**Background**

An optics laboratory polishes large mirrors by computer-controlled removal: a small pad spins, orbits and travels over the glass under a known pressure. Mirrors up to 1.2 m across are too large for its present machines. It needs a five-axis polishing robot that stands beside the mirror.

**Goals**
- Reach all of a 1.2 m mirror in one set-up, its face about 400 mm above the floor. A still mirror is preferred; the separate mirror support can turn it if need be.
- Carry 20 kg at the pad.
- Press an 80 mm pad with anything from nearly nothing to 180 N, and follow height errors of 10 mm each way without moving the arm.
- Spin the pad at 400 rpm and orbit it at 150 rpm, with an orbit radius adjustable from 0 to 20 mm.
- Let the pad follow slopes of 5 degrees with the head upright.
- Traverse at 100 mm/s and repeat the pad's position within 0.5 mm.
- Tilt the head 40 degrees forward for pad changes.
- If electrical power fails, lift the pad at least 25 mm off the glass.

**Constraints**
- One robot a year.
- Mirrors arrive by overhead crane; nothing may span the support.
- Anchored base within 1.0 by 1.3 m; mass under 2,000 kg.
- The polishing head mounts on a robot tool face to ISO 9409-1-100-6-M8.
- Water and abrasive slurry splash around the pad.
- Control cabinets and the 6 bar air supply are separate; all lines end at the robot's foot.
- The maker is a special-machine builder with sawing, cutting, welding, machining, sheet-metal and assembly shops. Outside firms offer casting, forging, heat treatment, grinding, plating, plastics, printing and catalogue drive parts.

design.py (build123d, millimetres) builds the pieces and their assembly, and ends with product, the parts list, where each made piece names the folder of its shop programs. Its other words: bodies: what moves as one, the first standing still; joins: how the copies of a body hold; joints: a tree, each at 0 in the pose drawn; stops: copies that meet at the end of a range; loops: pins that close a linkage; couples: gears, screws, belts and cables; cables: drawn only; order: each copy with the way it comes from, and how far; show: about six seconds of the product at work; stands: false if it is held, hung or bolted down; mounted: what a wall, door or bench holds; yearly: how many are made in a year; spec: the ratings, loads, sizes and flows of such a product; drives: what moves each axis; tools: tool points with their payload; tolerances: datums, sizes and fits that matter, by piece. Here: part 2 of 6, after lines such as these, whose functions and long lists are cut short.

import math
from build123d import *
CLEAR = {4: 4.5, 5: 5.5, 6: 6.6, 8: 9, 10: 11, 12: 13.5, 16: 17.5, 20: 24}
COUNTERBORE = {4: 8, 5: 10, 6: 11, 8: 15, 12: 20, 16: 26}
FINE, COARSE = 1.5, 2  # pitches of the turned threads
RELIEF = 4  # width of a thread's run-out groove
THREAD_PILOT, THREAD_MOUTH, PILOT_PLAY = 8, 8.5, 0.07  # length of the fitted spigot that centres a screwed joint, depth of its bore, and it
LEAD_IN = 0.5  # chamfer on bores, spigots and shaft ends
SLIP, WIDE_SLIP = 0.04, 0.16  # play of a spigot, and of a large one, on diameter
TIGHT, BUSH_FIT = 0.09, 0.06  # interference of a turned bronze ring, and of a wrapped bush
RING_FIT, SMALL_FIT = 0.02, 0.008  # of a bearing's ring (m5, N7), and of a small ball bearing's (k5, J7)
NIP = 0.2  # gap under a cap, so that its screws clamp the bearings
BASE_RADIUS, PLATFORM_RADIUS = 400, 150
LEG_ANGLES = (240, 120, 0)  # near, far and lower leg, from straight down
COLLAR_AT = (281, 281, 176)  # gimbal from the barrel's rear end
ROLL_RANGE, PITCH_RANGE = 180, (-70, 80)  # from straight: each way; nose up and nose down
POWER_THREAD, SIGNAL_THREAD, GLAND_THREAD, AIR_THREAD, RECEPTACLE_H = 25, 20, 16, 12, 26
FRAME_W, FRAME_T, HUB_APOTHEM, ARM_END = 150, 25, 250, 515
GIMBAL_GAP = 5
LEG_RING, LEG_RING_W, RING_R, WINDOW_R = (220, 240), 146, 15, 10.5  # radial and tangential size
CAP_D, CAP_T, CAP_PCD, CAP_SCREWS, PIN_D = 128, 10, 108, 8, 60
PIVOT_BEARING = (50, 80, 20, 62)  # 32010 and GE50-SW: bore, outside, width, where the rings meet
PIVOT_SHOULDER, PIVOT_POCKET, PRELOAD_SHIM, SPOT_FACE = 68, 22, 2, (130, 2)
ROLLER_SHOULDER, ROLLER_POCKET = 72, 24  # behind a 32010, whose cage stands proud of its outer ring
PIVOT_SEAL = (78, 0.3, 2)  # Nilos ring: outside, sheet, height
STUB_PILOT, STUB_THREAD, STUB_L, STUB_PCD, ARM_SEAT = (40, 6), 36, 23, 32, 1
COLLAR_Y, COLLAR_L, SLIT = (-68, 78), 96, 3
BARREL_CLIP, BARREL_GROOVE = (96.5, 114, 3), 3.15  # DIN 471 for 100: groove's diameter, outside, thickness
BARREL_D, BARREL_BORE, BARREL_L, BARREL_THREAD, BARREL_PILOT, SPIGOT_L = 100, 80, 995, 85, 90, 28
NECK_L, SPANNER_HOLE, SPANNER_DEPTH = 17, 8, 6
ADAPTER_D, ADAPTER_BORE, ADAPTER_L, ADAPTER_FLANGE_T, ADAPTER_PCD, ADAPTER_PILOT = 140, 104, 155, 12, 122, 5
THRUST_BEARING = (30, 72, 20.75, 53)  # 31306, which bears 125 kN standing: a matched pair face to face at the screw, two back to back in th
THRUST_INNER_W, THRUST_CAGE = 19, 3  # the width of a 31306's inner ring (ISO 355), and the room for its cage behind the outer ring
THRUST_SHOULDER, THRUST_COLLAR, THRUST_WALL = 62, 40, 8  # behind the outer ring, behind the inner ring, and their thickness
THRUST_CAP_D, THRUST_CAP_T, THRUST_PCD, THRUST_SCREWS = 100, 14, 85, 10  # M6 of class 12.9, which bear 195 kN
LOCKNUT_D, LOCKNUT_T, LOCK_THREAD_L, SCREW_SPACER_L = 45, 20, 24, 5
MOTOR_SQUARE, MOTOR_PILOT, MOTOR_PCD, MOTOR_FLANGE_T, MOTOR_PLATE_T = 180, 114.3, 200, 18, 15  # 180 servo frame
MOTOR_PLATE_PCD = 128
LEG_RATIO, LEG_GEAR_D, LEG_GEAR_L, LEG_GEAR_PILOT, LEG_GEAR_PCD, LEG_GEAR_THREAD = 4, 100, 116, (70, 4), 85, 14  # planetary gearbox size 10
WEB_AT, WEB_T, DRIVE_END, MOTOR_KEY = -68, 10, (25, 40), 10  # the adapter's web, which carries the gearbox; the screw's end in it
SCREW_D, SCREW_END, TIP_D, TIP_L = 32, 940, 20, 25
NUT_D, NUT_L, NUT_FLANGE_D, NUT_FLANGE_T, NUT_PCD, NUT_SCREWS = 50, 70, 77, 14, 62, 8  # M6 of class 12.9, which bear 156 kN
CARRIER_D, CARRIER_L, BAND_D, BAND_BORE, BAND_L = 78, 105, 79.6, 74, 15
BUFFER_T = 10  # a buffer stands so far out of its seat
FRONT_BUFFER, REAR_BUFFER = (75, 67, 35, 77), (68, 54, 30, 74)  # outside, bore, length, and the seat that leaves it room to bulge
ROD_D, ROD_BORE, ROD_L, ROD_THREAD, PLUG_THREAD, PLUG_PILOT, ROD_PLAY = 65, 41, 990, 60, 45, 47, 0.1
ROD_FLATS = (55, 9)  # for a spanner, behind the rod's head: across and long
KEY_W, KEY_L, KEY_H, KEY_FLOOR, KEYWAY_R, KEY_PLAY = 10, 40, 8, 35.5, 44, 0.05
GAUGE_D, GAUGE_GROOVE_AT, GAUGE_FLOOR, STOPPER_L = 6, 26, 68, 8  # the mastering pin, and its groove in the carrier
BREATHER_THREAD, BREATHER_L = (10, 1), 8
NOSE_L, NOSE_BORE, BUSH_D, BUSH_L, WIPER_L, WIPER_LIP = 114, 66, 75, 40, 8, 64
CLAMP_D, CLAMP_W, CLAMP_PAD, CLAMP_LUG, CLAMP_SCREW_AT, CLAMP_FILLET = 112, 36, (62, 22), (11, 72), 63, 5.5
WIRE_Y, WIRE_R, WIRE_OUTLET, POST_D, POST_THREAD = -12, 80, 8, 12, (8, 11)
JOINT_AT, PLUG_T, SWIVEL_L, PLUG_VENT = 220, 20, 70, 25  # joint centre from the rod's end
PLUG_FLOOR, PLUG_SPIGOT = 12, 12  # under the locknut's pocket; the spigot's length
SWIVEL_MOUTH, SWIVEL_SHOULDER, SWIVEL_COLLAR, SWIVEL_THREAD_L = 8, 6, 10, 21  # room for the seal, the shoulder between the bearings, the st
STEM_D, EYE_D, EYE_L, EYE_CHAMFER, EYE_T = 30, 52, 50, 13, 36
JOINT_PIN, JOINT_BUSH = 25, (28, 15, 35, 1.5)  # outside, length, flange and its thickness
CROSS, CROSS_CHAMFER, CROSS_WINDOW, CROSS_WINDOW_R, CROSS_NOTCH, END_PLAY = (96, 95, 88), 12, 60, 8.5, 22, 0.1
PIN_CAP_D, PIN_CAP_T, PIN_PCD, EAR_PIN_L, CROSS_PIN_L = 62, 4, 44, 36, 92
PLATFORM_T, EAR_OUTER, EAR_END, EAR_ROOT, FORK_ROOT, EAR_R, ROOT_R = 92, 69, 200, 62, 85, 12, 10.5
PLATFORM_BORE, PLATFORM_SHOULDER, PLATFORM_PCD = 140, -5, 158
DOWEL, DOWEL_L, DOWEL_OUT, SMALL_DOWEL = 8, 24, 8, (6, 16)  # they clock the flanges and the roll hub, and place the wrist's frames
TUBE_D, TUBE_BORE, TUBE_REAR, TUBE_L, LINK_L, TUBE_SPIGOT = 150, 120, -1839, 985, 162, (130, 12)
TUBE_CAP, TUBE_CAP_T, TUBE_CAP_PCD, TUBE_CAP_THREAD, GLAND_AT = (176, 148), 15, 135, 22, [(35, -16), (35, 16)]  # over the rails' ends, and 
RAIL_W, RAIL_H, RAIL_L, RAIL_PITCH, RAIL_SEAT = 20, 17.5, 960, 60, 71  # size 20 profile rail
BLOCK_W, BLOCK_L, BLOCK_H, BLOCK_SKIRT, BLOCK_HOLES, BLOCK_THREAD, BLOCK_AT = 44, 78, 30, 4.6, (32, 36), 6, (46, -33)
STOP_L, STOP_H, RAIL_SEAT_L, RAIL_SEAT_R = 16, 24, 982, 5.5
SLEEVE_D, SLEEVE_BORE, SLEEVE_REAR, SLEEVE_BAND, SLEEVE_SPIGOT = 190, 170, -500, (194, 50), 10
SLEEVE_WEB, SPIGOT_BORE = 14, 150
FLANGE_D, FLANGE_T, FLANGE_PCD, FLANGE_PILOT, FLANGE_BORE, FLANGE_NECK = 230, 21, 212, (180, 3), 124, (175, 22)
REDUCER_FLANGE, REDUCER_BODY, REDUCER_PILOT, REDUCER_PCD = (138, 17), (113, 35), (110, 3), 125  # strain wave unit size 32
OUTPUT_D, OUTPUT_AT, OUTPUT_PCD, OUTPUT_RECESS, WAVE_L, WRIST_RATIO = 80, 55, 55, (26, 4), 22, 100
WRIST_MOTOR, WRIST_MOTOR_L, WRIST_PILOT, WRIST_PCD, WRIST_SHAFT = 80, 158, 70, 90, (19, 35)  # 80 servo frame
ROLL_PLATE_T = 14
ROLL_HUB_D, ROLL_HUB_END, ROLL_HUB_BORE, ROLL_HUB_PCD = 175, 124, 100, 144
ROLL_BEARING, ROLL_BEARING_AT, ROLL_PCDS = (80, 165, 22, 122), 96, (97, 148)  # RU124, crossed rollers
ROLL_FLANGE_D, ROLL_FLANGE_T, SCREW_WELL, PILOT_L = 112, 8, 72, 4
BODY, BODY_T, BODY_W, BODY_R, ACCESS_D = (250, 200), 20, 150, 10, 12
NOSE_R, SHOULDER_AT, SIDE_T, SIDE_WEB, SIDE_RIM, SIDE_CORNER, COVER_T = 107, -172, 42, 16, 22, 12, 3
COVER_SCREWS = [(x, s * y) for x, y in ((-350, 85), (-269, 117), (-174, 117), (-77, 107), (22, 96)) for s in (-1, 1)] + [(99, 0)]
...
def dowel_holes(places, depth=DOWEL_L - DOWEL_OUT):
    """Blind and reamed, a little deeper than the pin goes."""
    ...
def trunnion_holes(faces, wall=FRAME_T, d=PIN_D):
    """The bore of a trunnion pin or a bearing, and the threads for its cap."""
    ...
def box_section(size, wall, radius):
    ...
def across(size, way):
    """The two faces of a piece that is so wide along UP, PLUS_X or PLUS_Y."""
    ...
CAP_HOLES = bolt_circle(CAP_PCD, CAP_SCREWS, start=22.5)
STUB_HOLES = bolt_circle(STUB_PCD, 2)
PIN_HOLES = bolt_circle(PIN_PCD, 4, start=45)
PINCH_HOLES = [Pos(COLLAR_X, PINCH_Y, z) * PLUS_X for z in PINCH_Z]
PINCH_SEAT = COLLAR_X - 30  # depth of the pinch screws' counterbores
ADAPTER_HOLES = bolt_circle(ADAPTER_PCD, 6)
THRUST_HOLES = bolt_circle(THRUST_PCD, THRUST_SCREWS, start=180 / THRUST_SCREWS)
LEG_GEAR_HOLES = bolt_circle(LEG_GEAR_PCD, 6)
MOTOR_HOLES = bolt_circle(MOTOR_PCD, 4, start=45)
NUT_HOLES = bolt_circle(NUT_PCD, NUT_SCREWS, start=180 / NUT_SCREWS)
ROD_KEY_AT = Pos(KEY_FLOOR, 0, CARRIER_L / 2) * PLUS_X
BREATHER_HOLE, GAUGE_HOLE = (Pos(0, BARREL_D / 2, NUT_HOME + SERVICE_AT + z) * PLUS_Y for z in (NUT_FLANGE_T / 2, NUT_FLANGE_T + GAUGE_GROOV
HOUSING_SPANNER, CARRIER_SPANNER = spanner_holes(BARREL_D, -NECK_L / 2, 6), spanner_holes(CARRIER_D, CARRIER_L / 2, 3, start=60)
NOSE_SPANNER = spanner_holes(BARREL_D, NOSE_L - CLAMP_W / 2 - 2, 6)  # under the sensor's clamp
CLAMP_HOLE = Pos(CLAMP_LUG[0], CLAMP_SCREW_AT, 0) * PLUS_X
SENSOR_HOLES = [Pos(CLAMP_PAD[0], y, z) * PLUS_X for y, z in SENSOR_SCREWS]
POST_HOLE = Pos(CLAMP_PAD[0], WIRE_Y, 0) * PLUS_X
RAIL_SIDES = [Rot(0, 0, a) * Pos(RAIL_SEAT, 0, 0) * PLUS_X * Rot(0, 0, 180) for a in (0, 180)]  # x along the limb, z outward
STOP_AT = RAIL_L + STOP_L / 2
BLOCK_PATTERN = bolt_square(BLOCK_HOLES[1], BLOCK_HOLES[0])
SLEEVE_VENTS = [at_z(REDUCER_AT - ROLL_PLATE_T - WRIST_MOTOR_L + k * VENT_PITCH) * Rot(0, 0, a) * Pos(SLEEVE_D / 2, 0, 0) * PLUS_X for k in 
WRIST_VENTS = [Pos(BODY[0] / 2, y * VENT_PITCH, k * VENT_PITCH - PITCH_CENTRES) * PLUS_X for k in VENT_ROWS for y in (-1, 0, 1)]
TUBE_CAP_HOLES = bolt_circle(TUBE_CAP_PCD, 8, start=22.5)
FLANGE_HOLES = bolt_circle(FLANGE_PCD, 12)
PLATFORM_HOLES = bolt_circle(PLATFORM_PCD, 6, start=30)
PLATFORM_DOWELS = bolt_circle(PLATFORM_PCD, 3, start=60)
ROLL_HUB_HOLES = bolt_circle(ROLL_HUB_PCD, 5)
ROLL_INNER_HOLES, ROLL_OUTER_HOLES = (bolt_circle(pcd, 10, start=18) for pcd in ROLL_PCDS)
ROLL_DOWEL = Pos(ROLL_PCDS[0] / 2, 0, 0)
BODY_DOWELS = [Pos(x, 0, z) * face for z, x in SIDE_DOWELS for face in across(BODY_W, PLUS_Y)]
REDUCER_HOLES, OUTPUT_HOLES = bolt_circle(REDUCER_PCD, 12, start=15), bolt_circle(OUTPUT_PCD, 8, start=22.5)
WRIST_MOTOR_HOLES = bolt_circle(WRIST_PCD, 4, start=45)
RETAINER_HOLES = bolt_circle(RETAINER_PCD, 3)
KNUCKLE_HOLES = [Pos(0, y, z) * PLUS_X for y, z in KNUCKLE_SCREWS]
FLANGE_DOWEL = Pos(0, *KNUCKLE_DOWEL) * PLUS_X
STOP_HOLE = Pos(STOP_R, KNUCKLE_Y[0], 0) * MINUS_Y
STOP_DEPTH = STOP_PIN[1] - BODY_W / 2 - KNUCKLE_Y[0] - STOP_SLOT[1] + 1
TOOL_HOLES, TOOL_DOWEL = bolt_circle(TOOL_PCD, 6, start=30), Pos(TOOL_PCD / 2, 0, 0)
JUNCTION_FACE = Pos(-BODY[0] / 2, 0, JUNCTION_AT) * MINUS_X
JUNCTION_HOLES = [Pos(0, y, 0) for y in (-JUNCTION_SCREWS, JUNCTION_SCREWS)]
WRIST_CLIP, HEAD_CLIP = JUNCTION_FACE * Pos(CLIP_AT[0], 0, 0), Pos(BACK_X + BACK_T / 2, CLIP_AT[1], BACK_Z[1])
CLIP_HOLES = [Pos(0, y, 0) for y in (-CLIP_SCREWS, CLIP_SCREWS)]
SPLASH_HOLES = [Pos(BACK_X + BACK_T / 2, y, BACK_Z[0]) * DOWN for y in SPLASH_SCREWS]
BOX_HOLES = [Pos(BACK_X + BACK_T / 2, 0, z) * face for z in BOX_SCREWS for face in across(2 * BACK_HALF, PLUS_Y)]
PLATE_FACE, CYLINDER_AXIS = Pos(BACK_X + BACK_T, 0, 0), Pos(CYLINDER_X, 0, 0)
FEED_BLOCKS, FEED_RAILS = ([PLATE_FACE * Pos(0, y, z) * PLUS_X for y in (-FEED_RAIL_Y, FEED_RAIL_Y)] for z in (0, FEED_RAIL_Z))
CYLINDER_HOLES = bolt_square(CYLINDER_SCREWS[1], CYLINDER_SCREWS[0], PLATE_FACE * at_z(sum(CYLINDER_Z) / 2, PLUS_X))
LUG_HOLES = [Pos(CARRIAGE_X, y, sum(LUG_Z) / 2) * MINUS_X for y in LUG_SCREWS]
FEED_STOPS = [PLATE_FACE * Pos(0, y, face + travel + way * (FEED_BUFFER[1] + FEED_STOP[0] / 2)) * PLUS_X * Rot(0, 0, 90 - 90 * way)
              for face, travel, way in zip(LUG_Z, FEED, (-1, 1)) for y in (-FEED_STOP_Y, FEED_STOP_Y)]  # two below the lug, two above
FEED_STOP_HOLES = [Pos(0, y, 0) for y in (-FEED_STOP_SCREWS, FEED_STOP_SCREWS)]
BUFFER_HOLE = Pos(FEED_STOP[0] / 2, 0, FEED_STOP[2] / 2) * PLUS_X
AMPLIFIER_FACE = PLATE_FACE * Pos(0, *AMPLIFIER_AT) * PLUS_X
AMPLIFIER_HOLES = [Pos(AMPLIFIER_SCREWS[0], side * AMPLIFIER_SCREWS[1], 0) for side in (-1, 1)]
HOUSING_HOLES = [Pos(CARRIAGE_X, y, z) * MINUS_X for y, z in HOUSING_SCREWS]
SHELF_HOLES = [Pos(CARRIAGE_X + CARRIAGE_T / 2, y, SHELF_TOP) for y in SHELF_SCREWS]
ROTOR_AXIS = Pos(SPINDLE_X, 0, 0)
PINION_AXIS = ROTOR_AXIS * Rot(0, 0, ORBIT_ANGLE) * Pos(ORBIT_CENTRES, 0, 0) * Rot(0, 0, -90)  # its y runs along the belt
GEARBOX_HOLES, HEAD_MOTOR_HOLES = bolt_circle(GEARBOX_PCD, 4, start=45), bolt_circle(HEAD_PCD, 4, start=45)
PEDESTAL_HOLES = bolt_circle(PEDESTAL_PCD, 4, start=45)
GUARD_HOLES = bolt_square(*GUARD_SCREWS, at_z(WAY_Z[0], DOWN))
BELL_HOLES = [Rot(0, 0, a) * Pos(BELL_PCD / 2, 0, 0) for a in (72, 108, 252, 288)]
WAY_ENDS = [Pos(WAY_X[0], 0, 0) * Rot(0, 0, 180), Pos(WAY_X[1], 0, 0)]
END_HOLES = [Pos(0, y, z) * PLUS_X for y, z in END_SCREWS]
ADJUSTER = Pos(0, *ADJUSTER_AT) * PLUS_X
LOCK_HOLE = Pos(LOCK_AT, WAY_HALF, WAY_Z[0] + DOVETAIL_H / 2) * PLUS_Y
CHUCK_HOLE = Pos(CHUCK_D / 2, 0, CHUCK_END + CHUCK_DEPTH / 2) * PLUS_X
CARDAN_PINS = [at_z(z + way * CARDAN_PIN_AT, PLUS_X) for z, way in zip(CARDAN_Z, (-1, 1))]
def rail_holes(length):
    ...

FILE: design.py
def make_stub_axle():
    """Screwed into the leg ring, whose face is z = 0, with a pin spanner and 300 N m."""
    (pilot, depth), shoulder = STUB_PILOT, GIMBAL_GAP + ARM_SEAT - PIVOT_SEAL[1]
    end = GIMBAL_GAP + ARM_SEAT + PIVOT_BEARING[2]
    with BuildPart() as axle:
        revolve(profile([(STUB_THREAD, -STUB_L, -depth - 3), (STUB_THREAD - 1.5 * FINE, -depth - 3, -depth), (pilot - SLIP, -depth, 0), (PIN_D, 0, shoulder),
                         (PIVOT_BEARING[0] + RING_FIT, shoulder, end)]), Axis.Z)
        bore(on(at_z(end), STUB_HOLES), (SPANNER_HOLE, SPANNER_HOLE), point=True)
    return axle.part


def make_pivot_cap():
    """Closes a fork arm's bore. Its spigot preloads the bearing by its outer ring; the shim under it takes up 2 either way."""
    spigot = FRAME_T - SPOT_FACE[1] - ARM_SEAT - PIVOT_BEARING[2] + PRELOAD_SHIM
    with BuildPart() as cap:
        revolve(profile([(PIVOT_BEARING[1] - WIDE_SLIP, -spigot, 0), (CAP_D, 0, CAP_T)]), Axis.Z)
        disc(PIVOT_SHOULDER, -spigot, 0, mode=CUT)
        counterbored(on(at_z(CAP_T), CAP_HOLES), 6, CAP_T)
    return cap.part


def make_collar():
    """Slit on one side; three screws draw it shut on the barrel's bare band. It lies between two circlips, which place it and bear 200 kN if it should slip."""
    with BuildPart() as collar:
        block(2 * COLLAR_X, COLLAR_Y, COLLAR_L)
        bore([at_z(COLLAR_L / 2)], (BARREL_D, COLLAR_L), chamfer_by=1)
        bearing_seat(across(2 * COLLAR_X, PLUS_X), PIVOT_BEARING, ROLLER_SHOULDER, ROLLER_POCKET)
        bore(PINCH_HOLES, (COUNTERBORE[12], PINCH_SEAT), (CLEAR[12], COLLAR_X))
        tapped(on(Pos(-COLLAR_X, 0, 0), PINCH_HOLES), 12, 23)
        block(SLIT, (0, COLLAR_Y[1]), COLLAR_L, CUT)
    return collar.part


# Legs


def steps_from(start, way, *steps):
    """Each step is (diameter, how far from the start it ends), along +z or -z."""
    ends = [start, *(start + way * end for _, end in steps)]
    return [(d, min(a, b), max(a, b)) for (d, _), a, b in zip(steps, ends, ends[1:])][::way]


def male_end(thread, pilot, shoulder, way, pitch):
    """A fitted spigot, a run-out groove and a thread, which stand out from a shoulder."""
    return steps_from(shoulder, way, (pilot - PILOT_PLAY, THREAD_PILOT), (thread - 1.5 * pitch, THREAD_PILOT + RELIEF), (thread, SPIGOT_L))


def female_end(thread, pilot, face, way, mouth=THREAD_MOUTH):
    """The spigot's bore, a thread and its run-out groove, which go in from a face."""
    return steps_from(face, way, (pilot, mouth), (thread, SPIGOT_L), (thread + 1, SPIGOT_L + RELIEF))


def clip_grooves(collar_at):
    return [(z, z + BARREL_GROOVE) for z in (collar_at - COLLAR_L / 2 - BARREL_GROOVE, collar_at + COLLAR_L / 2)]


def barrel(collar_at):
    """The leg's datum is the reamed hole in its far side: a gauge pin goes through it into the carrier's groove."""
    deep, (rear, front) = SPIGOT_L + RELIEF, clip_grooves(collar_at)
    with BuildPart() as tube:
        revolve(profile([(BARREL_D, 0, rear[0]), (BARREL_CLIP[0], *rear), (BARREL_D, rear[1], front[0]), (BARREL_CLIP[0], *front), (BARREL_D, front[1], BARREL_L)],
                        [*female_end(BARREL_THREAD, BARREL_PILOT, 0, 1), (BARREL_BORE, deep, BARREL_L - deep), *female_end(BARREL_THREAD, BARREL_PILOT, BARREL_L, -1)]), Axis.Z)
        block((0, KEYWAY_R), KEY_W, (0, BARREL_L), CUT)
        bore([BREATHER_HOLE], (BREATHER_THREAD[0], BARREL_D / 2))
        bore([GAUGE_HOLE], (GAUGE_D, BARREL_D / 2))
    return tube.part


def make_barrel():
    return barrel(COLLAR_AT[0])


def make_lower_barrel():
    return barrel(COLLAR_AT[2])


def make_bearing_housing():
    shoulder, floor = THRUST_AT + 2 * THRUST_BEARING[2], NUT_HOME - REAR_BUFFER[2]
    with BuildPart() as housing:
        revolve(profile([(ADAPTER_BORE - SLIP, THRUST_AT + NIP, FLANGE_AT), (ADAPTER_D, FLANGE_AT, -NECK_L), (BARREL_D, -NECK_L, 0), *male_end(BARREL_THREAD, BARREL_PILOT, 0, 1, COARSE)],
                        [(THRUST_BEARING[1] - RING_FIT, THRUST_AT + NIP, shoulder), (THRUST_SHOULDER, shoulder, shoulder + THRUST_CAGE),
                         (REAR_BUFFER[1] - 2, shoulder + THRUST_CAGE, floor), (REAR_BUFFER[3], floor, SPIGOT_L)]), Axis.Z)
        bore(on(at_z(-NECK_L), ADAPTER_HOLES), (CLEAR[8], ADAPTER_FLANGE_T))
        tapped(on(at_z(THRUST_AT + NIP, DOWN), THRUST_HOLES), 6, 15)
        bore(HOUSING_SPANNER, (SPANNER_HOLE, SPANNER_DEPTH), point=True)
    return housing.part


def make_bearing_cap():
    with BuildPart() as cap:
        revolve(profile([(THRUST_CAP_D, 0, THRUST_CAP_T)], [(THRUST_SHOULDER, 0, THRUST_CAP_T)]), Axis.Z)
        counterbored(on(at_z(THRUST_CAP_T), THRUST_HOLES), 6, THRUST_CAP_T)
    return cap.part


def make_adapter():
    """The gearbox lies inside it, centred in its web and screwed to it from the front."""
    seat, web = LEG_GEAR_AT - ADAPTER_AT, WEB_AT - ADAPTER_AT
    with BuildPart() as adapter:
        revolve(profile([(MOTOR_PILOT - WIDE_SLIP, -ADAPTER_PILOT, 0), (ADAPTER_D, 0, ADAPTER_L)],
                        [(ADAPTER_BORE, -ADAPTER_PILOT, seat), (LEG_GEAR_PILOT[0], seat, web), (ADAPTER_BORE, web, ADAPTER_L)]), Axis.Z)
        bore(on(at_z(web), LEG_GEAR_HOLES), (CLEAR[8], WEB_T))
        tapped(on(at_z(ADAPTER_L), ADAPTER_HOLES), 8, 16)
        tapped(bolt_circle(MOTOR_PLATE_PCD, 6, DOWN), 6, 14)
    return adapter.part


def make_motor_plate():
    with BuildPart() as plate:
        block(MOTOR_SQUARE, MOTOR_SQUARE, (0, MOTOR_PLATE_T))
        chamfer(plate.edges().filter_by(Axis.Z), 6)
        bore([DOWN], (MOTOR_PILOT, MOTOR_PLATE_T), chamfer_by=LEAD_IN)
        bore(on(DOWN, MOTOR_HOLES), (CLEAR[12], MOTOR_PLATE_T))
        counterbored(bolt_circle(MOTOR_PLATE_PCD, 6, DOWN), 6, MOTOR_PLATE_T)
    return plate.part

def make_carrier():
    """Takes the ball nut at its rear and the rod at its front, and runs in the barrel on two bands. Its mouth is bored to the ground rod, which it centres."""
    with BuildPart() as carrier:
        revolve(profile([(BAND_BORE + TIGHT, 0, BAND_L), (CARRIER_D, BAND_L, GAUGE_GROOVE[0]), (GAUGE_FLOOR, *GAUGE_GROOVE), (CARRIER_D, GAUGE_GROOVE[1], CARRIER_L - BAND_L),
                         (BAND_BORE + TIGHT, CARRIER_L - BAND_L, CARRIER_L)],
                        [(NUT_D, 0, CARRIER_L - SPIGOT_L - RELIEF), *female_end(ROD_THREAD, ROD_D - ROD_PLAY + SLIP, CARRIER_L, -1, THREAD_PILOT)]), Axis.Z)
        tapped(on(DOWN, NUT_HOLES), 6, 15)
        key_seat(ROD_KEY_AT, KEY_W, KEY_L, KEY_H)
        bore(CARRIER_SPANNER, (SPANNER_HOLE, SPANNER_DEPTH), point=True)
    return carrier.part


def sleeve(outside, inside, length):
    with BuildPart() as ring:
        revolve(profile([(outside, 0, length)], [(inside, 0, length)]), Axis.Z)
    return ring.part


def make_guide_band():
    return sleeve(BAND_D, BAND_BORE, BAND_L)


def make_rod_bush():
    return sleeve(BUSH_D + TIGHT, ROD_D + 0.1, BUSH_L)  # the bore closes by about 0.08 in the nose


def make_tip_bush():
    with BuildPart() as bush:
        revolve(profile([(ROD_BORE - 0.4, 0, TIP_L + 5)]), Axis.Z)
        bore([DOWN], (TIP_D, TIP_L), (CLEAR[8], TIP_L + 5), chamfer_by=LEAD_IN)
    return bush.part


def make_buffer():
    """Polyurethane, 95 Shore A. Pressed flush with its seat it has taken about 80 J, at 12 kN; rotor, gears and screw hold 76 J at 1500 rpm, the most that the limit monitor allows near a buffer."""
    return sleeve(*FRONT_BUFFER[:3])


def make_rear_buffer():
    """Thicker, as no rod guides it: about 120 J, at 20 kN."""
    return sleeve(*REAR_BUFFER[:3])


def make_rod():
    """It is drawn into the carrier with 300 N m, by its flats; the plug is then turned by its screw holes."""
    shoulder = THREAD_L + RELIEF
    with BuildPart() as rod:
        revolve(profile([(ROD_THREAD, 0, THREAD_L), (ROD_THREAD - 1.5 * COARSE, THREAD_L, shoulder), (ROD_D - ROD_PLAY, shoulder, ROD_L)],
                        [(ROD_BORE, 0, ROD_L - SPIGOT_L - RELIEF), *female_end(PLUG_THREAD, PLUG_PILOT, ROD_L, -1)]), Axis.Z)
        spanner_flats(ROD_FLATS[0], (ROD_L - ROD_FLATS[1], ROD_L))
    return rod.part


def make_nose():
    """The barrel's front cap, with the front buffer and the rod's bush and wiper."""
    seat, floor = NOSE_L - WIPER_L - BUSH_L, FRONT_BUFFER[2] - BUFFER_T - SPIGOT_L
    with BuildPart() as nose:
        revolve(profile([*male_end(BARREL_THREAD, BARREL_PILOT, 0, -1, COARSE), (BARREL_D, 0, NOSE_L)],
                        [(FRONT_BUFFER[3], -SPIGOT_L, floor), (NOSE_BORE, floor, seat), (BUSH_D, seat, NOSE_L)]), Axis.Z)
        bore(NOSE_SPANNER, (SPANNER_HOLE, SPANNER_DEPTH), point=True)
    return nose.part


def make_rod_key():
    """Lies in the carrier and slides in the barrel's keyway: it keeps the rod from turning with the screw."""
    with BuildPart() as key:
        with BuildSketch():
            SlotOverall(KEY_L - KEY_PLAY, KEY_W - KEY_PLAY)
        extrude(amount=KEY_H)
    return key.part


def make_sensor_clamp():
    with BuildPart() as clamp:
        with BuildSketch() as plan:
            Circle(CLAMP_D / 2)
            Rectangle(CLAMP_PAD[0], 2 * CLAMP_PAD[1], align=(Align.MIN, Align.CENTER))
            Rectangle(2 * CLAMP_LUG[0], CLAMP_LUG[1], align=(Align.CENTER, Align.MIN))
            fillet([v for v in plan.vertices() if abs(math.hypot(v.X, v.Y) - CLAMP_D / 2) < 0.01 and v.X > -CLAMP_D / 4], CLAMP_FILLET)
        extrude(amount=CLAMP_W / 2, both=True)
        bore([at_z(CLAMP_W / 2)], (BARREL_D, CLAMP_W), chamfer_by=LEAD_IN)
        bore([CLAMP_HOLE], (CLEAR[5], CLAMP_LUG[0]), (5, 2 * CLAMP_LUG[0]))
        bore(SENSOR_HOLES, (4, CLAMP_PAD[1]))
        bore([POST_HOLE], (POST_THREAD[0], CLAMP_PAD[1]))
        block(SLIT, (0, CLAMP_LUG[1]), CLAMP_W, CUT)
    return clamp.part


def make_wire_post():
    top, (thread, length) = WIRE_R - CLAMP_PAD[0], POST_THREAD
    with BuildPart() as post:
        revolve(profile([(thread, -length, -2), (thread - 1.6, -2, 0), (POST_D, 0, top + 5)]), Axis.Z)
        bore([Pos(POST_D / 2, 0, top) * PLUS_X], (2, POST_D))
    return post.part


# Spherical joints


def make_screw_spacer():
    """Carries the locknut's force to the rear inner ring, and keeps the nut clear of the cage. Its faces are ground parallel."""
    return sleeve(THRUST_COLLAR, THRUST_BEARING[0] + WIDE_SLIP, SCREW_SPACER_L)


def make_rod_plug():
    """Closes the rod, and centres the swivel's housing with its spigot."""
    end = PLUG_T + PLUG_SPIGOT
    with BuildPart() as plug:
        revolve(profile([*male_end(PLUG_THREAD, PLUG_PILOT, 0, -1, FINE), (BARREL_D, 0, PLUG_T), (THRUST_BEARING[1] - WIDE_SLIP, PLUG_T, end)],
                        [(PLUG_VENT, -SPIGOT_L, PLUG_FLOOR), (LOCKNUT_D + 3, PLUG_FLOOR, end)]), Axis.Z)
        counterbored(on(DOWN, THRUST_HOLES), 6, PLUG_T)
    return plug.part


def make_swivel_housing():
    """Its bearings stand back to back on the shoulder, and so hold the overhung stem straight; a lip seal closes its mouth."""
    seat, rear = THRUST_BEARING[1] - RING_FIT, SWIVEL_REAR + THRUST_BEARING[2] - PLUG_T
    front = rear + SWIVEL_SHOULDER
    with BuildPart() as housing:
        revolve(profile([(BARREL_D, 0, SWIVEL_L)], [(seat, 0, rear), (THRUST_SHOULDER, rear, front), (seat, front, SWIVEL_L)], edge=1), Axis.Z)
        tapped(on(DOWN, THRUST_HOLES), 6, 14)
    return housing.part


def make_swivel_spacer():
    """Between the inner rings. It is ground to the length that preloads the bearings when the locknut is tight."""
    return sleeve(THRUST_COLLAR, THRUST_BEARING[0] + WIDE_SLIP, SWIVEL_FRONT - SWIVEL_REAR - 2 * THRUST_INNER_W)


def make_stem():
    """The joint's centre is its origin. Its collar takes the leg's thrust, and the seal runs on it."""
    journal, nut, shoulder = THRUST_BEARING[0], SWIVEL_REAR - JOINT_AT, SWIVEL_FRONT - JOINT_AT
    eye, tip = EYE_L / 2, EYE_D - 2 * EYE_CHAMFER
    with BuildPart() as stem:
        revolve(profile([(journal, nut - SWIVEL_THREAD_L, nut - 3), (journal - 1.5 * FINE, nut - 3, nut), (journal, nut, shoulder),
                         (THRUST_COLLAR, shoulder, shoulder + SWIVEL_COLLAR), (STEM_D, shoulder + SWIVEL_COLLAR, 2 - eye),
                         (STEM_D, EYE_D, 2 - eye, EYE_CHAMFER - eye), (EYE_D, EYE_CHAMFER - eye, eye - EYE_CHAMFER), (EYE_D, tip, eye - EYE_CHAMFER, eye)]), Axis.Z)
        for side in (-1, 1):
            block((side * EYE_T / 2, side * EYE_D), EYE_D, EYE_L, CUT)
        bore(across(EYE_T, PLUS_X), (JOINT_BUSH[0], EYE_T / 2), chamfer_by=LEAD_IN)
    return stem.part


def make_cross_block():
    slot = EYE_T + 2 * (JOINT_BUSH[3] + END_PLAY)
    with BuildPart() as cross:
        Box(*CROSS)
        chamfer(cross.edges().filter_by(Axis.Y), CROSS_CHAMFER)
        with BuildSketch():
            RectangleRounded(slot, CROSS_WINDOW, CROSS_WINDOW_R)
        extrude(amount=CROSS[2], both=True, mode=CUT)
        block(slot, CROSS[1], (-CROSS[2], CROSS_NOTCH - CROSS[2] / 2), CUT)
        bore(across(CROSS[1], PLUS_Y), (JOINT_BUSH[0], CROSS[1] / 2), chamfer_by=LEAD_IN)
        outer = across(CROSS[0], PLUS_X)[0]
        bore([outer], (JOINT_PIN, CROSS[0]), chamfer_by=LEAD_IN)
        tapped(on(outer, PIN_HOLES), 5, 10)
    return cross.part


def joint_pin(length):
    with BuildPart() as pin:
        revolve(profile([(JOINT_PIN - SLIP, -length, 0), (PIN_CAP_D, 0, PIN_CAP_T)]), Axis.Z)
        countersunk(on(at_z(PIN_CAP_T), PIN_HOLES), 5, PIN_CAP_T)
    return pin.part


def make_ear_pin():
    return joint_pin(EAR_PIN_L)


def make_cross_pin():
    return joint_pin(CROSS_PIN_L)


# Central limb


def make_rail_tube():
    """Its rear end is z = 0; each rail lies in a groove, between the cap and a stop. Both grooves are cut in one set-up, when the limb is welded and stress-relieved."""
    seat, depth = TUBE_SPIGOT
    with BuildPart() as tube:
        revolve(profile([(TUBE_D, 0, TUBE_L)], [(TUBE_BORE, 0, TUBE_L - depth), (seat, TUBE_L - depth, TUBE_L)], edge=1), Axis.Z)
        for side in RAIL_SIDES:
            with BuildSketch(Plane(side)):
                RectangleRounded(2 * RAIL_SEAT_L, RAIL_W + 0.1, RAIL_SEAT_R)
            extrude(amount=RAIL_H, mode=CUT)
            bore(on(side * Pos(RAIL_L / 2, 0, 0), rail_holes(RAIL_L)), (5, TUBE_D / 4))
            bore([side * Pos(STOP_AT, 0, 0)], (6, TUBE_D / 4))
        tapped(on(DOWN, TUBE_CAP_HOLES), 8, TUBE_CAP_THREAD)
    return tube.part


def make_rail_stop():
    """Keeps the blocks on their rail until the legs are pinned on; after that the legs' rear buffers are met 100 sooner."""
    with BuildPart() as stop:
        block(STOP_L, RAIL_W, (0, STOP_H))
        counterbored([at_z(STOP_H)], 6, STOP_H)
    return stop.part


def make_tube_cap():
    """The end stop of the reach. Near it the drivers hold each leg to 25 kN, which eight M8 share: 9.4 kN each, of the 21 that they bear."""
    with BuildPart() as cap:
        with BuildSketch():
            Circle(TUBE_CAP[0] / 2)
            Rectangle(*TUBE_CAP, mode=Mode.INTERSECT)
        extrude(amount=TUBE_CAP_T)
        counterbored(on(at_z(TUBE_CAP_T), TUBE_CAP_HOLES), 8, TUBE_CAP_T)
        bore([Pos(x, y, TUBE_CAP_T) for x, y in GLAND_AT], (GLAND_THREAD, TUBE_CAP_T))
    return cap.part


def make_link_tube():
    seat, depth = TUBE_SPIGOT  # the tube is in two lengths for the mill's travel
    with BuildPart() as tube:
        revolve(profile([(seat - 0.1, -depth, 0), (TUBE_D, 0, LINK_L)], [(TUBE_BORE, -depth, LINK_L - depth), (seat, LINK_L - depth, LINK_L)]), Axis.Z)
    return tube.part


def make_sleeve_neck():
    seat, depth = TUBE_SPIGOT
    start, web, end = TUBE_REAR + TUBE_L + LINK_L, SLEEVE_REAR + SLEEVE_WEB, SLEEVE_REAR + SLEEVE_BAND[1]
    with BuildPart() as neck:
        revolve(profile([(seat - 0.1, start - depth, start), (TUBE_D, start, SLEEVE_REAR), (SLEEVE_BAND[0], SLEEVE_REAR, end), (SLEEVE_BORE - 0.4, end, end + SLEEVE_SPIGOT)],
                        [(TUBE_BORE, start - depth, web), (SPIGOT_BORE, web, end + SLEEVE_SPIGOT)]), Axis.Z)
    return neck.part


def make_sleeve():
    with BuildPart() as tube:
        disc(SLEEVE_D, SLEEVE_REAR + SLEEVE_BAND[1], FLANGE_JOINT - FLANGE_T)
        disc(SLEEVE_BORE, SLEEVE_REAR, FLANGE_JOINT, mode=CUT)
        bore(SLEEVE_VENTS, (VENT_D, VENT_D))
    return tube.part


def make_sleeve_flange():
    pilot, depth = FLANGE_PILOT
    with BuildPart() as flange:
        revolve(profile([(SLEEVE_BORE - 0.4, -FLANGE_T - SLEEVE_SPIGOT, -FLANGE_T), (FLANGE_D, -FLANGE_T, 0), (pilot - WIDE_SLIP, 0, depth)],
                        [(SPIGOT_BORE, -FLANGE_T - SLEEVE_SPIGOT, depth)], edge=1), Axis.Z)
        bore(FLANGE_HOLES, (CLEAR[6], FLANGE_T))
    return flange.part


def make_platform_flange():
    pilot, depth = FLANGE_PILOT
    end = FLANGE_T + FLANGE_NECK[1]
    with BuildPart() as flange:
        revolve(profile([(FLANGE_D, 0, FLANGE_T), (FLANGE_NECK[0], FLANGE_T, end), (PLATFORM_BORE - WIDE_SLIP, end, end + depth)],
                        [(pilot, 0, depth + 1), (FLANGE_BORE, depth + 1, end + depth)], edge=1), Axis.Z)
        tapped(on(DOWN, FLANGE_HOLES), 6, 13)
        counterbored(on(at_z(depth + 1, DOWN), PLATFORM_HOLES), 8, end)
        bore([at_z(end) * PLATFORM_DOWELS[1]], (DOWEL + 0.1, DOWEL_OUT + 2), point=True)
    return flange.part


def make_moving_platform():
    """Three pairs of ears round the seat of the roll reducer."""
    half = [(FORK_ROOT, EAR_INNER), (EAR_END, EAR_INNER), (EAR_END, EAR_OUTER), (EAR_ROOT, EAR_OUTER)]
    fork = [(x, -y) for x, y in half[::-1]] + half
    with BuildPart() as platform:
        with BuildSketch() as plan:
            Polygon(*[Vector(p).rotate(Axis.Z, a) for a in sorted(LEG_ANGLES) for p in fork], align=None)
            fillet([v for v in plan.vertices() if math.hypot(v.X, v.Y) < PLATFORM_RADIUS], ROOT_R)
        extrude(amount=PLATFORM_T / 2, both=True)
        fillet([e for e in platform.edges() if math.hypot(e.center().X, e.center().Y) > EAR_END and e.length < PLATFORM_T / 2], EAR_R)
        bore(on(at_z(PLATFORM_T / 2), PLATFORM_DOWELS), (DOWEL, PLATFORM_T))
        bore([at_z(-PLATFORM_T / 2, DOWN)], (PLATFORM_BORE, PLATFORM_T / 2 + PLATFORM_SHOULDER), (REDUCER_SEAT, PLATFORM_T), chamfer_by=1)
        tapped(on(at_z(PLATFORM_SHOULDER, DOWN), REDUCER_HOLES), 6, 16)
        tapped(on(at_z(-PLATFORM_T / 2, DOWN), PLATFORM_HOLES) + on(at_z(PLATFORM_T / 2), ROLL_HUB_HOLES), 8, 17)
        for angle in LEG_ANGLES:
            ears = on(Rot(0, 0, angle) * Pos(PLATFORM_RADIUS, 0, 0), across(2 * EAR_OUTER, PLUS_Y))
            bore(ears, (JOINT_PIN, EAR_OUTER), chamfer_by=LEAD_IN)
            tapped([ear * hole for ear in ears for hole in PIN_HOLES], 5, 10)
    return platform.part


# Wrist


def make_roll_motor_plate():
    floor = ROLL_PLATE_T - REDUCER_PILOT[1]
    with BuildPart() as plate:
        revolve(profile([(REDUCER_FLANGE[0], 0, ROLL_PLATE_T)], [(WRIST_PILOT, 0, floor), (REDUCER_PILOT[0], floor, ROLL_PLATE_T)]), Axis.Z)
        bore(on(at_z(ROLL_PLATE_T), REDUCER_HOLES), (CLEAR[6], ROLL_PLATE_T))
        bore(on(at_z(floor), WRIST_MOTOR_HOLES), (6, floor))
    return plate.part


def make_roll_hub():
    face = PLATFORM_T / 2
    with BuildPart() as hub:
        revolve(profile([(REDUCER_SEAT - WIDE_SLIP, face - PILOT_L, face), (ROLL_HUB_D, face, ROLL_HUB_END)],
                        [(ROLL_HUB_BORE, face - PILOT_L, face + 12), (ROLL_BEARING[3] + 2, face + 12, ROLL_BEARING_AT), (ROLL_BEARING[1], ROLL_BEARING_AT, ROLL_HUB_END)], edge=1), Axis.Z)
        counterbored(on(at_z(ROLL_BEARING_AT), ROLL_HUB_HOLES), 8, ROLL_BEARING_AT - face)
        tapped(on(at_z(ROLL_BEARING_AT), ROLL_OUTER_HOLES), 5, 11)
        bore([PLATFORM_DOWELS[0] * at_z(face, DOWN)], (DOWEL + 0.1, DOWEL_OUT + 2), point=True)
    return hub.part


def make_roll_shaft():
    """Its pilot centres the reducer, which floats until it is screwed tight, and its rear shoulder is faced to the measured stack:
    so the roll bearing and the reducer's own don't work against each other."""
    start, flange = REDUCER_AT + OUTPUT_AT, ROLL_BEARING_AT + ROLL_BEARING[2]
    face = flange + ROLL_FLANGE_T
    with BuildPart() as shaft:
        revolve(profile([(OUTPUT_RECESS[0] - RING_FIT, start - 3, start), (ROLL_BEARING[0], start, flange), (ROLL_FLANGE_D, flange, face), (OUTPUT_D - SLIP, face, face + PILOT_L)]), Axis.Z)
        bore([at_z(face + PILOT_L)], (SCREW_WELL, face + PILOT_L - start - KNUCKLE_WEB), (16, face), chamfer_by=LEAD_IN)
        bore(on(at_z(start + KNUCKLE_WEB), OUTPUT_HOLES), (CLEAR[10], KNUCKLE_WEB))
        bore(on(at_z(face), ROLL_INNER_HOLES), (CLEAR[5], ROLL_FLANGE_T))
        bore([at_z(face) * ROLL_DOWEL], (SMALL_DOWEL[0], ROLL_FLANGE_T))
    return shaft.part


def make_wrist_body():
    """The pitch axis is its origin; the screws to the roll shaft go in through its front wall."""
    rear, front = at_z(WRIST_BACK, DOWN), at_z(WRIST_BACK + BODY[1])
    with BuildPart() as body:
        with BuildSketch(Plane.XZ):
            with Locations((0, WRIST_BACK + BODY[1] / 2)):
                add(box_section(BODY, BODY_T, BODY_R))
        extrude(amount=BODY_W / 2, both=True)
        bore([rear], (OUTPUT_D, BODY_T), chamfer_by=LEAD_IN)
        bore(on(rear, ROLL_INNER_HOLES), (CLEAR[5], BODY_T))
        bore([rear * ROLL_DOWEL], (SMALL_DOWEL[0], BODY_T))
        bore(on(front, ROLL_INNER_HOLES), (ACCESS_D, BODY_T))
        dowel_holes(BODY_DOWELS)
        tapped([Pos(x, 0, z) * face for z, x in SIDE_SCREWS for face in across(BODY_W, PLUS_Y)], 8, 20)
        bore(WRIST_VENTS, (VENT_D, BODY_T))
        bore([JUNCTION_FACE], (JUNCTION_HOLE, BODY_T))
        tapped(on(JUNCTION_FACE, JUNCTION_HOLES) + on(WRIST_CLIP, CLIP_HOLES), 5, 13)
    return body.part


def wrist_outline(inset=0):
    """The side of the wrist: parallel, then tapering to a round nose about the pitch axis."""
    half = BODY[0] / 2
    taper = math.atan2(half, SHOULDER_AT) - math.acos(NOSE_R / math.hypot(half, SHOULDER_AT))
    tangent = Vector(math.cos(taper), math.sin(taper)) * NOSE_R
    with BuildSketch() as side:
        with BuildLine():
            Polyline(tangent, (SHOULDER_AT, half), (WRIST_BACK, half), (WRIST_BACK, -half), (SHOULDER_AT, -half), (tangent.X, -tangent.Y))
            ThreePointArc((tangent.X, -tangent.Y), (NOSE_R, 0), tangent)
        make_face()
        if inset:
            offset(amount=-inset, kind=Kind.INTERSECTION)
            fillet(side.vertices().group_by(Axis.X)[0], SIDE_CORNER)
    return side.sketch


def side_frame():
    """What both side frames have: the room under the cover, and the holes of the rim. One dowel places the frame; the other, in a slot, only keeps it from turning."""
    placing, clocking = SIDE_DOWELS
    extrude(wrist_outline(), SIDE_T)
    extrude(at_z(SIDE_WEB) * wrist_outline(SIDE_RIM), SIDE_T, mode=CUT)
    tapped([Pos(x, y, SIDE_T) for x, y in COVER_SCREWS], 5, 12)
    counterbored([Pos(x, y, SIDE_T) for x, y in SIDE_SCREWS], 8, SIDE_T)
    bore([Pos(*placing, SIDE_T)], (DOWEL, SIDE_T))
    key_seat(Pos(*clocking) * Rot(0, 0, 90), *DOWEL_SLOT)


def make_drive_frame():
    motor = Pos(-PITCH_CENTRES, 0, 0)
    with BuildPart() as frame:
        side_frame()
        bore([DOWN], REDUCER_PILOT, (INPUT_BEARING[1] - SMALL_FIT, REDUCER_PILOT[1] + INPUT_BEARING[2]), (INPUT_SHOULDER, SIDE_WEB), chamfer_by=LEAD_IN)
        bore(on(DOWN, REDUCER_HOLES), (6, SIDE_WEB))
        bore(on(at_z(REDUCER_PILOT[1], DOWN), RETAINER_HOLES), (4, SIDE_WEB))
        with BuildSketch():
            with Locations(motor):
                SlotCenterToCenter(2 * TENSION, WRIST_PILOT + 0.2)
            with Locations(*[(motor * hole).position for hole in WRIST_MOTOR_HOLES]):
                SlotCenterToCenter(2 * TENSION, CLEAR[6])
        extrude(amount=SIDE_WEB, mode=CUT)
    return frame.part


def make_retainer():
    """Holds the input bearing against the wave generator's thrust."""
    with BuildPart() as ring:
        disc(RETAINER_D, 0, RETAINER_T)
        bore([at_z(RETAINER_T)], (INPUT_SHOULDER, RETAINER_T))
        bore(on(at_z(RETAINER_T), RETAINER_HOLES), (CLEAR[4], RETAINER_T))
    return ring.part


def make_support_frame():
    """The knuckle's stop pin runs in the slot of its inner face; the nose-down end is also where the pitch is mastered."""
    up, down = (end + way * OVERRUN for end, way in zip(PITCH_RANGE, (-1, 1)))
    play = math.degrees((STOP_SLOT[0] - STOP_PIN[0]) / 2 / STOP_R)
    with BuildPart() as frame:
        side_frame()
        trunnion_holes([at_z(SIDE_WEB)], SIDE_WEB)
        with BuildSketch():
            with Locations((-PITCH_CENTRES, 0)):
                RectangleRounded(MOTOR_WINDOW, MOTOR_WINDOW + 40, SIDE_CORNER)
        extrude(amount=SIDE_WEB, mode=CUT)
        with BuildSketch():
            with BuildLine(mode=Mode.PRIVATE) as sweep_of_pin:
                CenterArc((0, 0), STOP_R, play - down, down - up - 2 * play)
            SlotArc(sweep_of_pin.edge(), STOP_SLOT[0])
        extrude(amount=STOP_SLOT[1], mode=CUT)
    return frame.part


def make_wrist_cover():
    with BuildPart() as cover:
        extrude(wrist_outline(), COVER_T)
        bore([Pos(x, y, COVER_T) for x, y in COVER_SCREWS], (CLEAR[5], COVER_T))
    return cover.part


INPUT_KEYS = [Pos(WRIST_SHAFT[0] / 2 - KEY_SEAT, 0, z) * PLUS_X for z in (-WAVE_L / 2, PULLEY_AT + PULLEY_W / 2)]


def make_input_shaft():
    """From the wave generator, through its bearing, to the pulley; the drive frame's inner face is z = 0."""
    seat, journal, groove = WRIST_SHAFT[0], INPUT_BEARING[0] + INPUT_FIT, (CIRCLIP_AT, CIRCLIP_AT + CIRCLIP_GROOVE)
    with BuildPart() as shaft:
        revolve(profile([(seat, -WAVE_L, 0), (INPUT_COLLAR, 0, REDUCER_PILOT[1]), (journal, REDUCER_PILOT[1], groove[0]), (CIRCLIP[0], *groove),
                         (journal, groove[1], PULLEY_AT), (seat, PULLEY_AT, PULLEY_AT + PULLEY_W)]), Axis.Z)
        with BuildSketch(*[Plane(key) for key in INPUT_KEYS]):
            SlotOverall(*SHAFT_KEY[::-1])
        extrude(amount=KEY_SEAT, mode=CUT)
    return shaft.part


def make_knuckle():
    near, far = KNUCKLE_Y
    output = Pos(0, BODY_W / 2 - OUTPUT_AT, 0)
    with BuildPart() as knuckle:
        disc(2 * KNUCKLE_R, near, far, PLUS_Y)
        block((0, KNUCKLE_END), KNUCKLE_Y, 2 * KNUCKLE_R)
        bearing_seat([Pos(0, near, 0) * MINUS_Y], PIVOT_BEARING, SCREW_WELL, output.position.Y - KNUCKLE_WEB - near)
        bore([Pos(0, far, 0) * PLUS_Y], (OUTPUT_D, far - output.position.Y), chamfer_by=LEAD_IN)
        bore(on(output * PLUS_Y, OUTPUT_HOLES), (CLEAR[10], KNUCKLE_WEB))
        bore([Pos(KNUCKLE_END, 0, 0) * PLUS_X], (KNUCKLE_PILOT, 2 * PILOT_L), chamfer_by=LEAD_IN)
        tapped(on(Pos(KNUCKLE_END, 0, 0), KNUCKLE_HOLES), 8, 18)
        dowel_holes([Pos(KNUCKLE_END, 0, 0) * FLANGE_DOWEL])
        bore([STOP_HOLE], (STOP_PIN[0], STOP_DEPTH), chamfer_by=LEAD_IN)
    return knuckle.part

def make_tool_flange():
    """Its z is the head's x, and its face is ISO 9409-1-100-6-M8."""
    rim, face = TOOL_FLANGE_T - PILOT_L, at_z(TOOL_FLANGE_T)
    with BuildPart() as flange:
        revolve(profile([(KNUCKLE_PILOT - SLIP, -PILOT_L, 0), (TOOL_FLANGE_D, 0, rim), (TOOL_PILOT - SLIP, rim, TOOL_FLANGE_T)]), Axis.Z)
        bore([face], TOOL_RECESS, chamfer_by=LEAD_IN)
        counterbored(on(face * MINUS_X, KNUCKLE_HOLES), 8, TOOL_FLANGE_T)
        bore(on(face, TOOL_HOLES), (8, TOOL_FLANGE_T))
        bore([face * TOOL_DOWEL, face * MINUS_X * FLANGE_DOWEL], (DOWEL, TOOL_FLANGE_T))
    return flange.part


# Polishing head


def make_back_plate():
    front = Pos(BACK_X + BACK_T, 0, 0) * PLUS_X
    with BuildPart() as plate:
        block((BACK_X, BACK_X + BACK_T), 2 * BACK_HALF, BACK_Z)
        bore([Pos(BACK_X, 0, 0) * MINUS_X], (TOOL_PILOT + WIDE_SLIP, TOOL_FACE - BACK_X), chamfer_by=LEAD_IN)
        bore([front * TOOL_DOWEL], (DOWEL, BACK_T))
        counterbored(on(front, TOOL_HOLES), 8, BACK_T)
        tapped([rail * hole for rail in FEED_RAILS for hole in rail_holes(FEED_RAIL_L)] + CYLINDER_HOLES, 5, 13)
        tapped([stop * hole for stop in FEED_STOPS for hole in FEED_STOP_HOLES] + on(AMPLIFIER_FACE, AMPLIFIER_HOLES), 5, FEED_STOP_THREAD)
        tapped(on(HEAD_CLIP, CLIP_HOLES), 5, 13)
        tapped(BOX_HOLES + SPLASH_HOLES, 4, BOX_THREAD)
    return plate.part


def make_head_cover():
    # One of two like halves, which are welded down the front
    with BuildPart() as cover:
        with BuildSketch(Plane.XY.offset(BOX_Z[0])):
            for grow, mode in ((BOX_T, Mode.ADD), (0, CUT)):
                RectangleRounded(2 * (BOX_FRONT - BOX_T + grow), 2 * (BACK_HALF + grow), BOX_T + grow, mode=mode)
        extrude(amount=BOX_Z[1] - BOX_Z[0])
        split(bisect_by=Plane.YZ.offset(BACK_X))
        split(bisect_by=Plane.XZ)
        bore([hole * at_z(BOX_T) for hole in BOX_HOLES[1::2]], (CLEAR[4], BOX_T))
    return cover.part


def make_splash_plate():
    """With the orbit guard, which turns in its hole, it closes the box from below; it comes off over the pad, to set the orbit's radius."""
    with BuildPart() as plate:
        block((BACK_X, BOX_FRONT - BOX_T - SPLASH_GAP), 2 * (BACK_HALF - SPLASH_GAP), (BACK_Z[0] - BOX_T, BACK_Z[0]))
        fillet(plate.edges().filter_by(Axis.Z), 3)
        bore([ROTOR_AXIS * at_z(BACK_Z[0])], (SPLASH_HOLE, BOX_T))
        bore([hole * at_z(BOX_T) for hole in SPLASH_HOLES], (CLEAR[4], BOX_T))
    return plate.part


def make_carriage():
    """On the belt's side it reaches to the cover, and keeps fingers out; on the other the hoses pass it. The cylinder stands in its notch, midway between the rails."""
    with BuildPart() as carriage:
        block((CARRIAGE_X, CARRIAGE_X + CARRIAGE_T), CARRIAGE_Y, CARRIAGE_Z)
        with BuildSketch(Plane.YZ.offset(CARRIAGE_X)):
            for width, top in CARRIAGE_NOTCHES:
                with Locations((0, CARRIAGE_Z[0])):
                    RectangleRounded(width, 2 * (top - CARRIAGE_Z[0]), WINDOW_R)
        extrude(amount=CARRIAGE_T, mode=CUT)
        counterbored([guide * at_z(BLOCK_H + CARRIAGE_T) * hole for guide in FEED_BLOCKS for hole in BLOCK_PATTERN], 5, CARRIAGE_T)
        counterbored(HOUSING_HOLES, 8, CARRIAGE_T)
        bore(LUG_HOLES, (6, CARRIAGE_T))
        tapped([hole * at_z(-SHELF_T) for hole in SHELF_HOLES], 6, 13)
    return carriage.part


def make_feed_lug():
    """Across the carriage's back: its middle stands on the load cell, and its ends run between the buffers."""
    with BuildPart() as lug:
        block((CARRIAGE_X - LUG_DEPTH, CARRIAGE_X), 2 * LUG_HALF, LUG_Z)
        counterbored([hole * at_z(LUG_DEPTH) for hole in LUG_HOLES], 6, LUG_DEPTH)
        bore([CYLINDER_AXIS * at_z(LUG_Z[1])], (CLEAR[8], LUG_H))
    return lug.part


def make_feed_stop():
    """Holds a buffer to the back plate, whose face is z = 0."""
    with BuildPart() as stop:
        block(*FEED_STOP[:2], (0, FEED_STOP[2]))
        counterbored(on(at_z(FEED_STOP[2]), FEED_STOP_HOLES), 5, FEED_STOP[2])
        tapped([BUFFER_HOLE], BUFFER_STUD[0], BUFFER_STUD[1] + 2)
    return stop.part


def make_shelf():
    """Carries both drives, and fills the box to guard the belt; the orbit gearbox slides in slots to tension it."""
    with BuildPart() as shelf:
        block((CARRIAGE_X, BOX_FRONT - BOX_T - SHELF_GAP), 2 * (BACK_HALF - SHELF_GAP), (CARRIAGE_Z[1], SHELF_TOP))
        fillet(shelf.edges().filter_by(Axis.Z), 5)
        counterbored(SHELF_HOLES, 6, SHELF_T)
        bore([ROTOR_AXIS * at_z(SHELF_TOP)], (GEARBOX_PILOT - 4, 3), (SMALL_SHOULDER, SHELF_T), chamfer_by=LEAD_IN)
        bore(on(ROTOR_AXIS * at_z(SHELF_TOP), PEDESTAL_HOLES), (5, SHELF_T))
        bore([PINION_AXIS * at_z(SHELF_TOP)], (SMALL_SHOULDER, SHELF_T))
        for places, width, depth in (([UP], GEARBOX_PILOT + 0.1, PILOT_L), (GEARBOX_HOLES, CLEAR[5], SHELF_T)):
            with BuildSketch(Plane(PINION_AXIS * at_z(SHELF_TOP))):
                with Locations(*[place.position for place in places]):
                    SlotCenterToCenter(2 * ORBIT_TENSION, width, rotation=90)
            extrude(amount=-depth, mode=CUT)
    return shelf.part


def make_drum_housing():
    low, high = DRUM_HOUSING_Z
    with BuildPart() as housing:
        block((CARRIAGE_X + CARRIAGE_T, DRUM_HOUSING_END), 2 * DRUM_HOUSING_HALF, DRUM_HOUSING_Z)
        chamfer(housing.edges().filter_by(Axis.Z).group_by(Axis.X)[-1], 30)
        bearing_seat([ROTOR_AXIS * at_z(high), ROTOR_AXIS * at_z(low, DOWN)], DRUM_BEARING, DRUM_SHOULDER, (high - low) / 2, SMALL_FIT)
        tapped(on(Pos(CARRIAGE_T, 0, 0), HOUSING_HOLES), 8, 16)
    return housing.part


def make_drum():
    """The hollow orbit shaft; the cardan shaft leans inside it. Its bearings slide on (g6), and the nut clamps their inner rings and the spacer against its collar."""
    low, high = DRUM_HOUSING_Z
    (seat, seat_at), journal = DRUM_SEAT, DRUM_BEARING[0] - RING_FIT
    with BuildPart() as drum:
        revolve(profile([(BELL_D - SLIP, BELL_Z[0], low - DRUM_COLLAR[1]), (DRUM_COLLAR[0], low - DRUM_COLLAR[1], low), (journal, low, high),
                         (DRUM_BEARING[0] - 1.5 * COARSE, high, high + 3), (journal, high + 3, seat_at), (seat + 2, seat_at, ORBIT_PULLEY_Z), (seat, ORBIT_PULLEY_Z, DRUM_TOP)],
                        [(BELL_BORE, *BELL_Z), (DRUM_BORE, BELL_Z[1], DRUM_TOP)]), Axis.Z)
        block((seat / 2 - FLAT, seat), seat, (ORBIT_PULLEY_Z, DRUM_TOP), CUT)
        tapped(on(at_z(BELL_Z[0], DOWN), BELL_HOLES), 5, 11)
    return drum.part


def make_drum_spacer():
    """Between the inner rings. It is ground to the measured distance of the housing's shoulders, so that the nut's force passes the balls by."""
    return sleeve(*DRUM_SPACER, DRUM_HOUSING_Z[1] - DRUM_HOUSING_Z[0] - 2 * DRUM_BEARING[2])


def dovetail(play):
    """The section of the slide's tongue, across the way."""
    mouth, root, low = DOVETAIL_MOUTH - play, DOVETAIL_ROOT - play, WAY_Z[0]
    with BuildSketch(Plane.YZ) as section:
        Polygon((-mouth, low), (mouth, low), (root, low + DOVETAIL_H), (-root, low + DOVETAIL_H), align=None)
    return section.sketch


def make_dovetail_way():
    with BuildPart() as way:
        block(WAY_X, 2 * WAY_HALF, WAY_Z)
        extrude(dovetail(0), 2 * WAY_HALF, both=True, mode=CUT)
        bore([at_z(WAY_Z[1])], (BELL_D, WAY_Z[1] - BELL_Z[0]), chamfer_by=LEAD_IN)
        with BuildSketch(Plane.XY.offset(WAY_Z[0])):
            with Locations((-OFFSET_MAX / 2, 0)):
                SlotCenterToCenter(OFFSET_MAX, WAY_SLOT)
        extrude(amount=WAY_Z[1] - WAY_Z[0], mode=CUT)
        counterbored(on(at_z(WAY_Z[0], DOWN), BELL_HOLES), 5, WAY_Z[1] - WAY_Z[0])
        tapped([end * hole for end in WAY_ENDS for hole in END_HOLES], 5, 12)
        bore([LOCK_HOLE], (6, WAY_HALF))
        tapped(GUARD_HOLES, 5, GUARD_THREAD)
    return way.part


def make_orbit_guard():
    """A smooth cup that turns with the drum and fills the splash plate's hole over the 15 each way in which the rotors may run; the quill stands still in its slot."""
    floor, rim = GUARD_Z
    with BuildPart() as guard:
        disc(GUARD_D, floor, rim)
        disc(GUARD_D - 2 * GUARD_T, floor + GUARD_T, rim, mode=CUT)
        for hole in GUARD_HOLES:
            disc(GUARD_PILLAR, 0, WAY_Z[0] - floor, hole)
        with BuildSketch(Plane.XY.offset(floor)):
            with Locations((-OFFSET_MAX / 2, 0)):
                SlotCenterToCenter(OFFSET_MAX, QUILL_D + 2)
        extrude(amount=GUARD_T, mode=CUT)
        bore([hole * at_z(WAY_Z[0] - floor) for hole in GUARD_HOLES], (COUNTERBORE[5], WAY_Z[0] - floor - GUARD_GRIP), (CLEAR[5], WAY_Z[0] - floor))
    return guard.part


def make_slinger():
    """Stretched onto the quill under the orbit guard, it covers the guard's slot at every setting."""
    with BuildPart() as slinger:
        disc(SLINGER[0], 0, SLINGER[1])
        disc(QUILL_D - 1, 0, SLINGER[1], mode=CUT)
    return slinger.part


def make_end_plate():
    with BuildPart() as plate:
        block((0, END_PLATE_T), 2 * WAY_HALF, (SLIDE_BOTTOM - 2, END_PLATE_TOP))
        bore(on(Pos(END_PLATE_T, 0, 0), [*END_HOLES, ADJUSTER]), (CLEAR[5], END_PLATE_T))
    return plate.part


def make_slide():
    with BuildPart() as slide:
        extrude(Pos(SLIDE_X[0], 0, 0) * dovetail(SLIDE_PLAY), SLIDE_X[1] - SLIDE_X[0], (1, 0, 0))
        block(SLIDE_X, 2 * SLIDE_HALF, (SLIDE_BOTTOM, WAY_Z[0]))
        block(SLIDE_X, 4 * SLIDE_HALF, (WAY_Z[0] + DOVETAIL_H - 0.5, WAY_Z[1]), CUT)
        bore([at_z(SLIDE_BOTTOM, DOWN)], (QUILL_D, QUILL_PILOT), (QUILL_THREAD, WAY_Z[1] - SLIDE_BOTTOM), chamfer_by=LEAD_IN)
        tapped([Pos(SLIDE_X[1], 0, 0) * ADJUSTER], 5, ADJUSTER_THREAD)
    return slide.part


def make_quill():
    """The spindle's bearing seat; it is screwed by its flats into the slide, whose bore centres it, and a shaft seal closes its lower end."""
    (low, high), shoulder = QUILL_Z, SLIDE_BOTTOM + QUILL_PILOT
    _, seat, width, _ = SMALL_BEARING
    with BuildPart() as quill:
        revolve(profile([(QUILL_D - SLIP, low, shoulder), (QUILL_THREAD - 1.5 * FINE, shoulder, shoulder + 3), (QUILL_THREAD, shoulder + 3, high)],
                        [(seat - SMALL_FIT, low, low + SEAL_W + width), (SMALL_SHOULDER, low + SEAL_W + width, high - width), (seat - SMALL_FIT, high - width, high)]), Axis.Z)
        spanner_flats(QUILL_FLATS, QUILL_FLATS_Z)
    return quill.part


def make_spindle():
    shaft, low = SMALL_BEARING[0], QUILL_Z[0]
    with BuildPart() as spindle:
        revolve(profile([(CHUCK_D, CHUCK_END, low - 3), (SHAFT_COLLAR, low - 3, low + SEAL_W), (shaft + SMALL_FIT, low + SEAL_W, SPINDLE_TOP)]), Axis.Z)
        bore([at_z(CHUCK_END, DOWN)], (shaft, CHUCK_DEPTH + 2), point=True, chamfer_by=LEAD_IN)
        centre_hole(at_z(SPINDLE_TOP))
        bore([CHUCK_HOLE], (6, CHUCK_D / 2))
        block((shaft / 2 - FLAT, shaft), shaft, (QUILL_Z[1] + 2, SPINDLE_TOP), CUT)
        disc(CARDAN_PIN[0], -shaft, shaft, CARDAN_PINS[0], CUT)
    return spindle.part
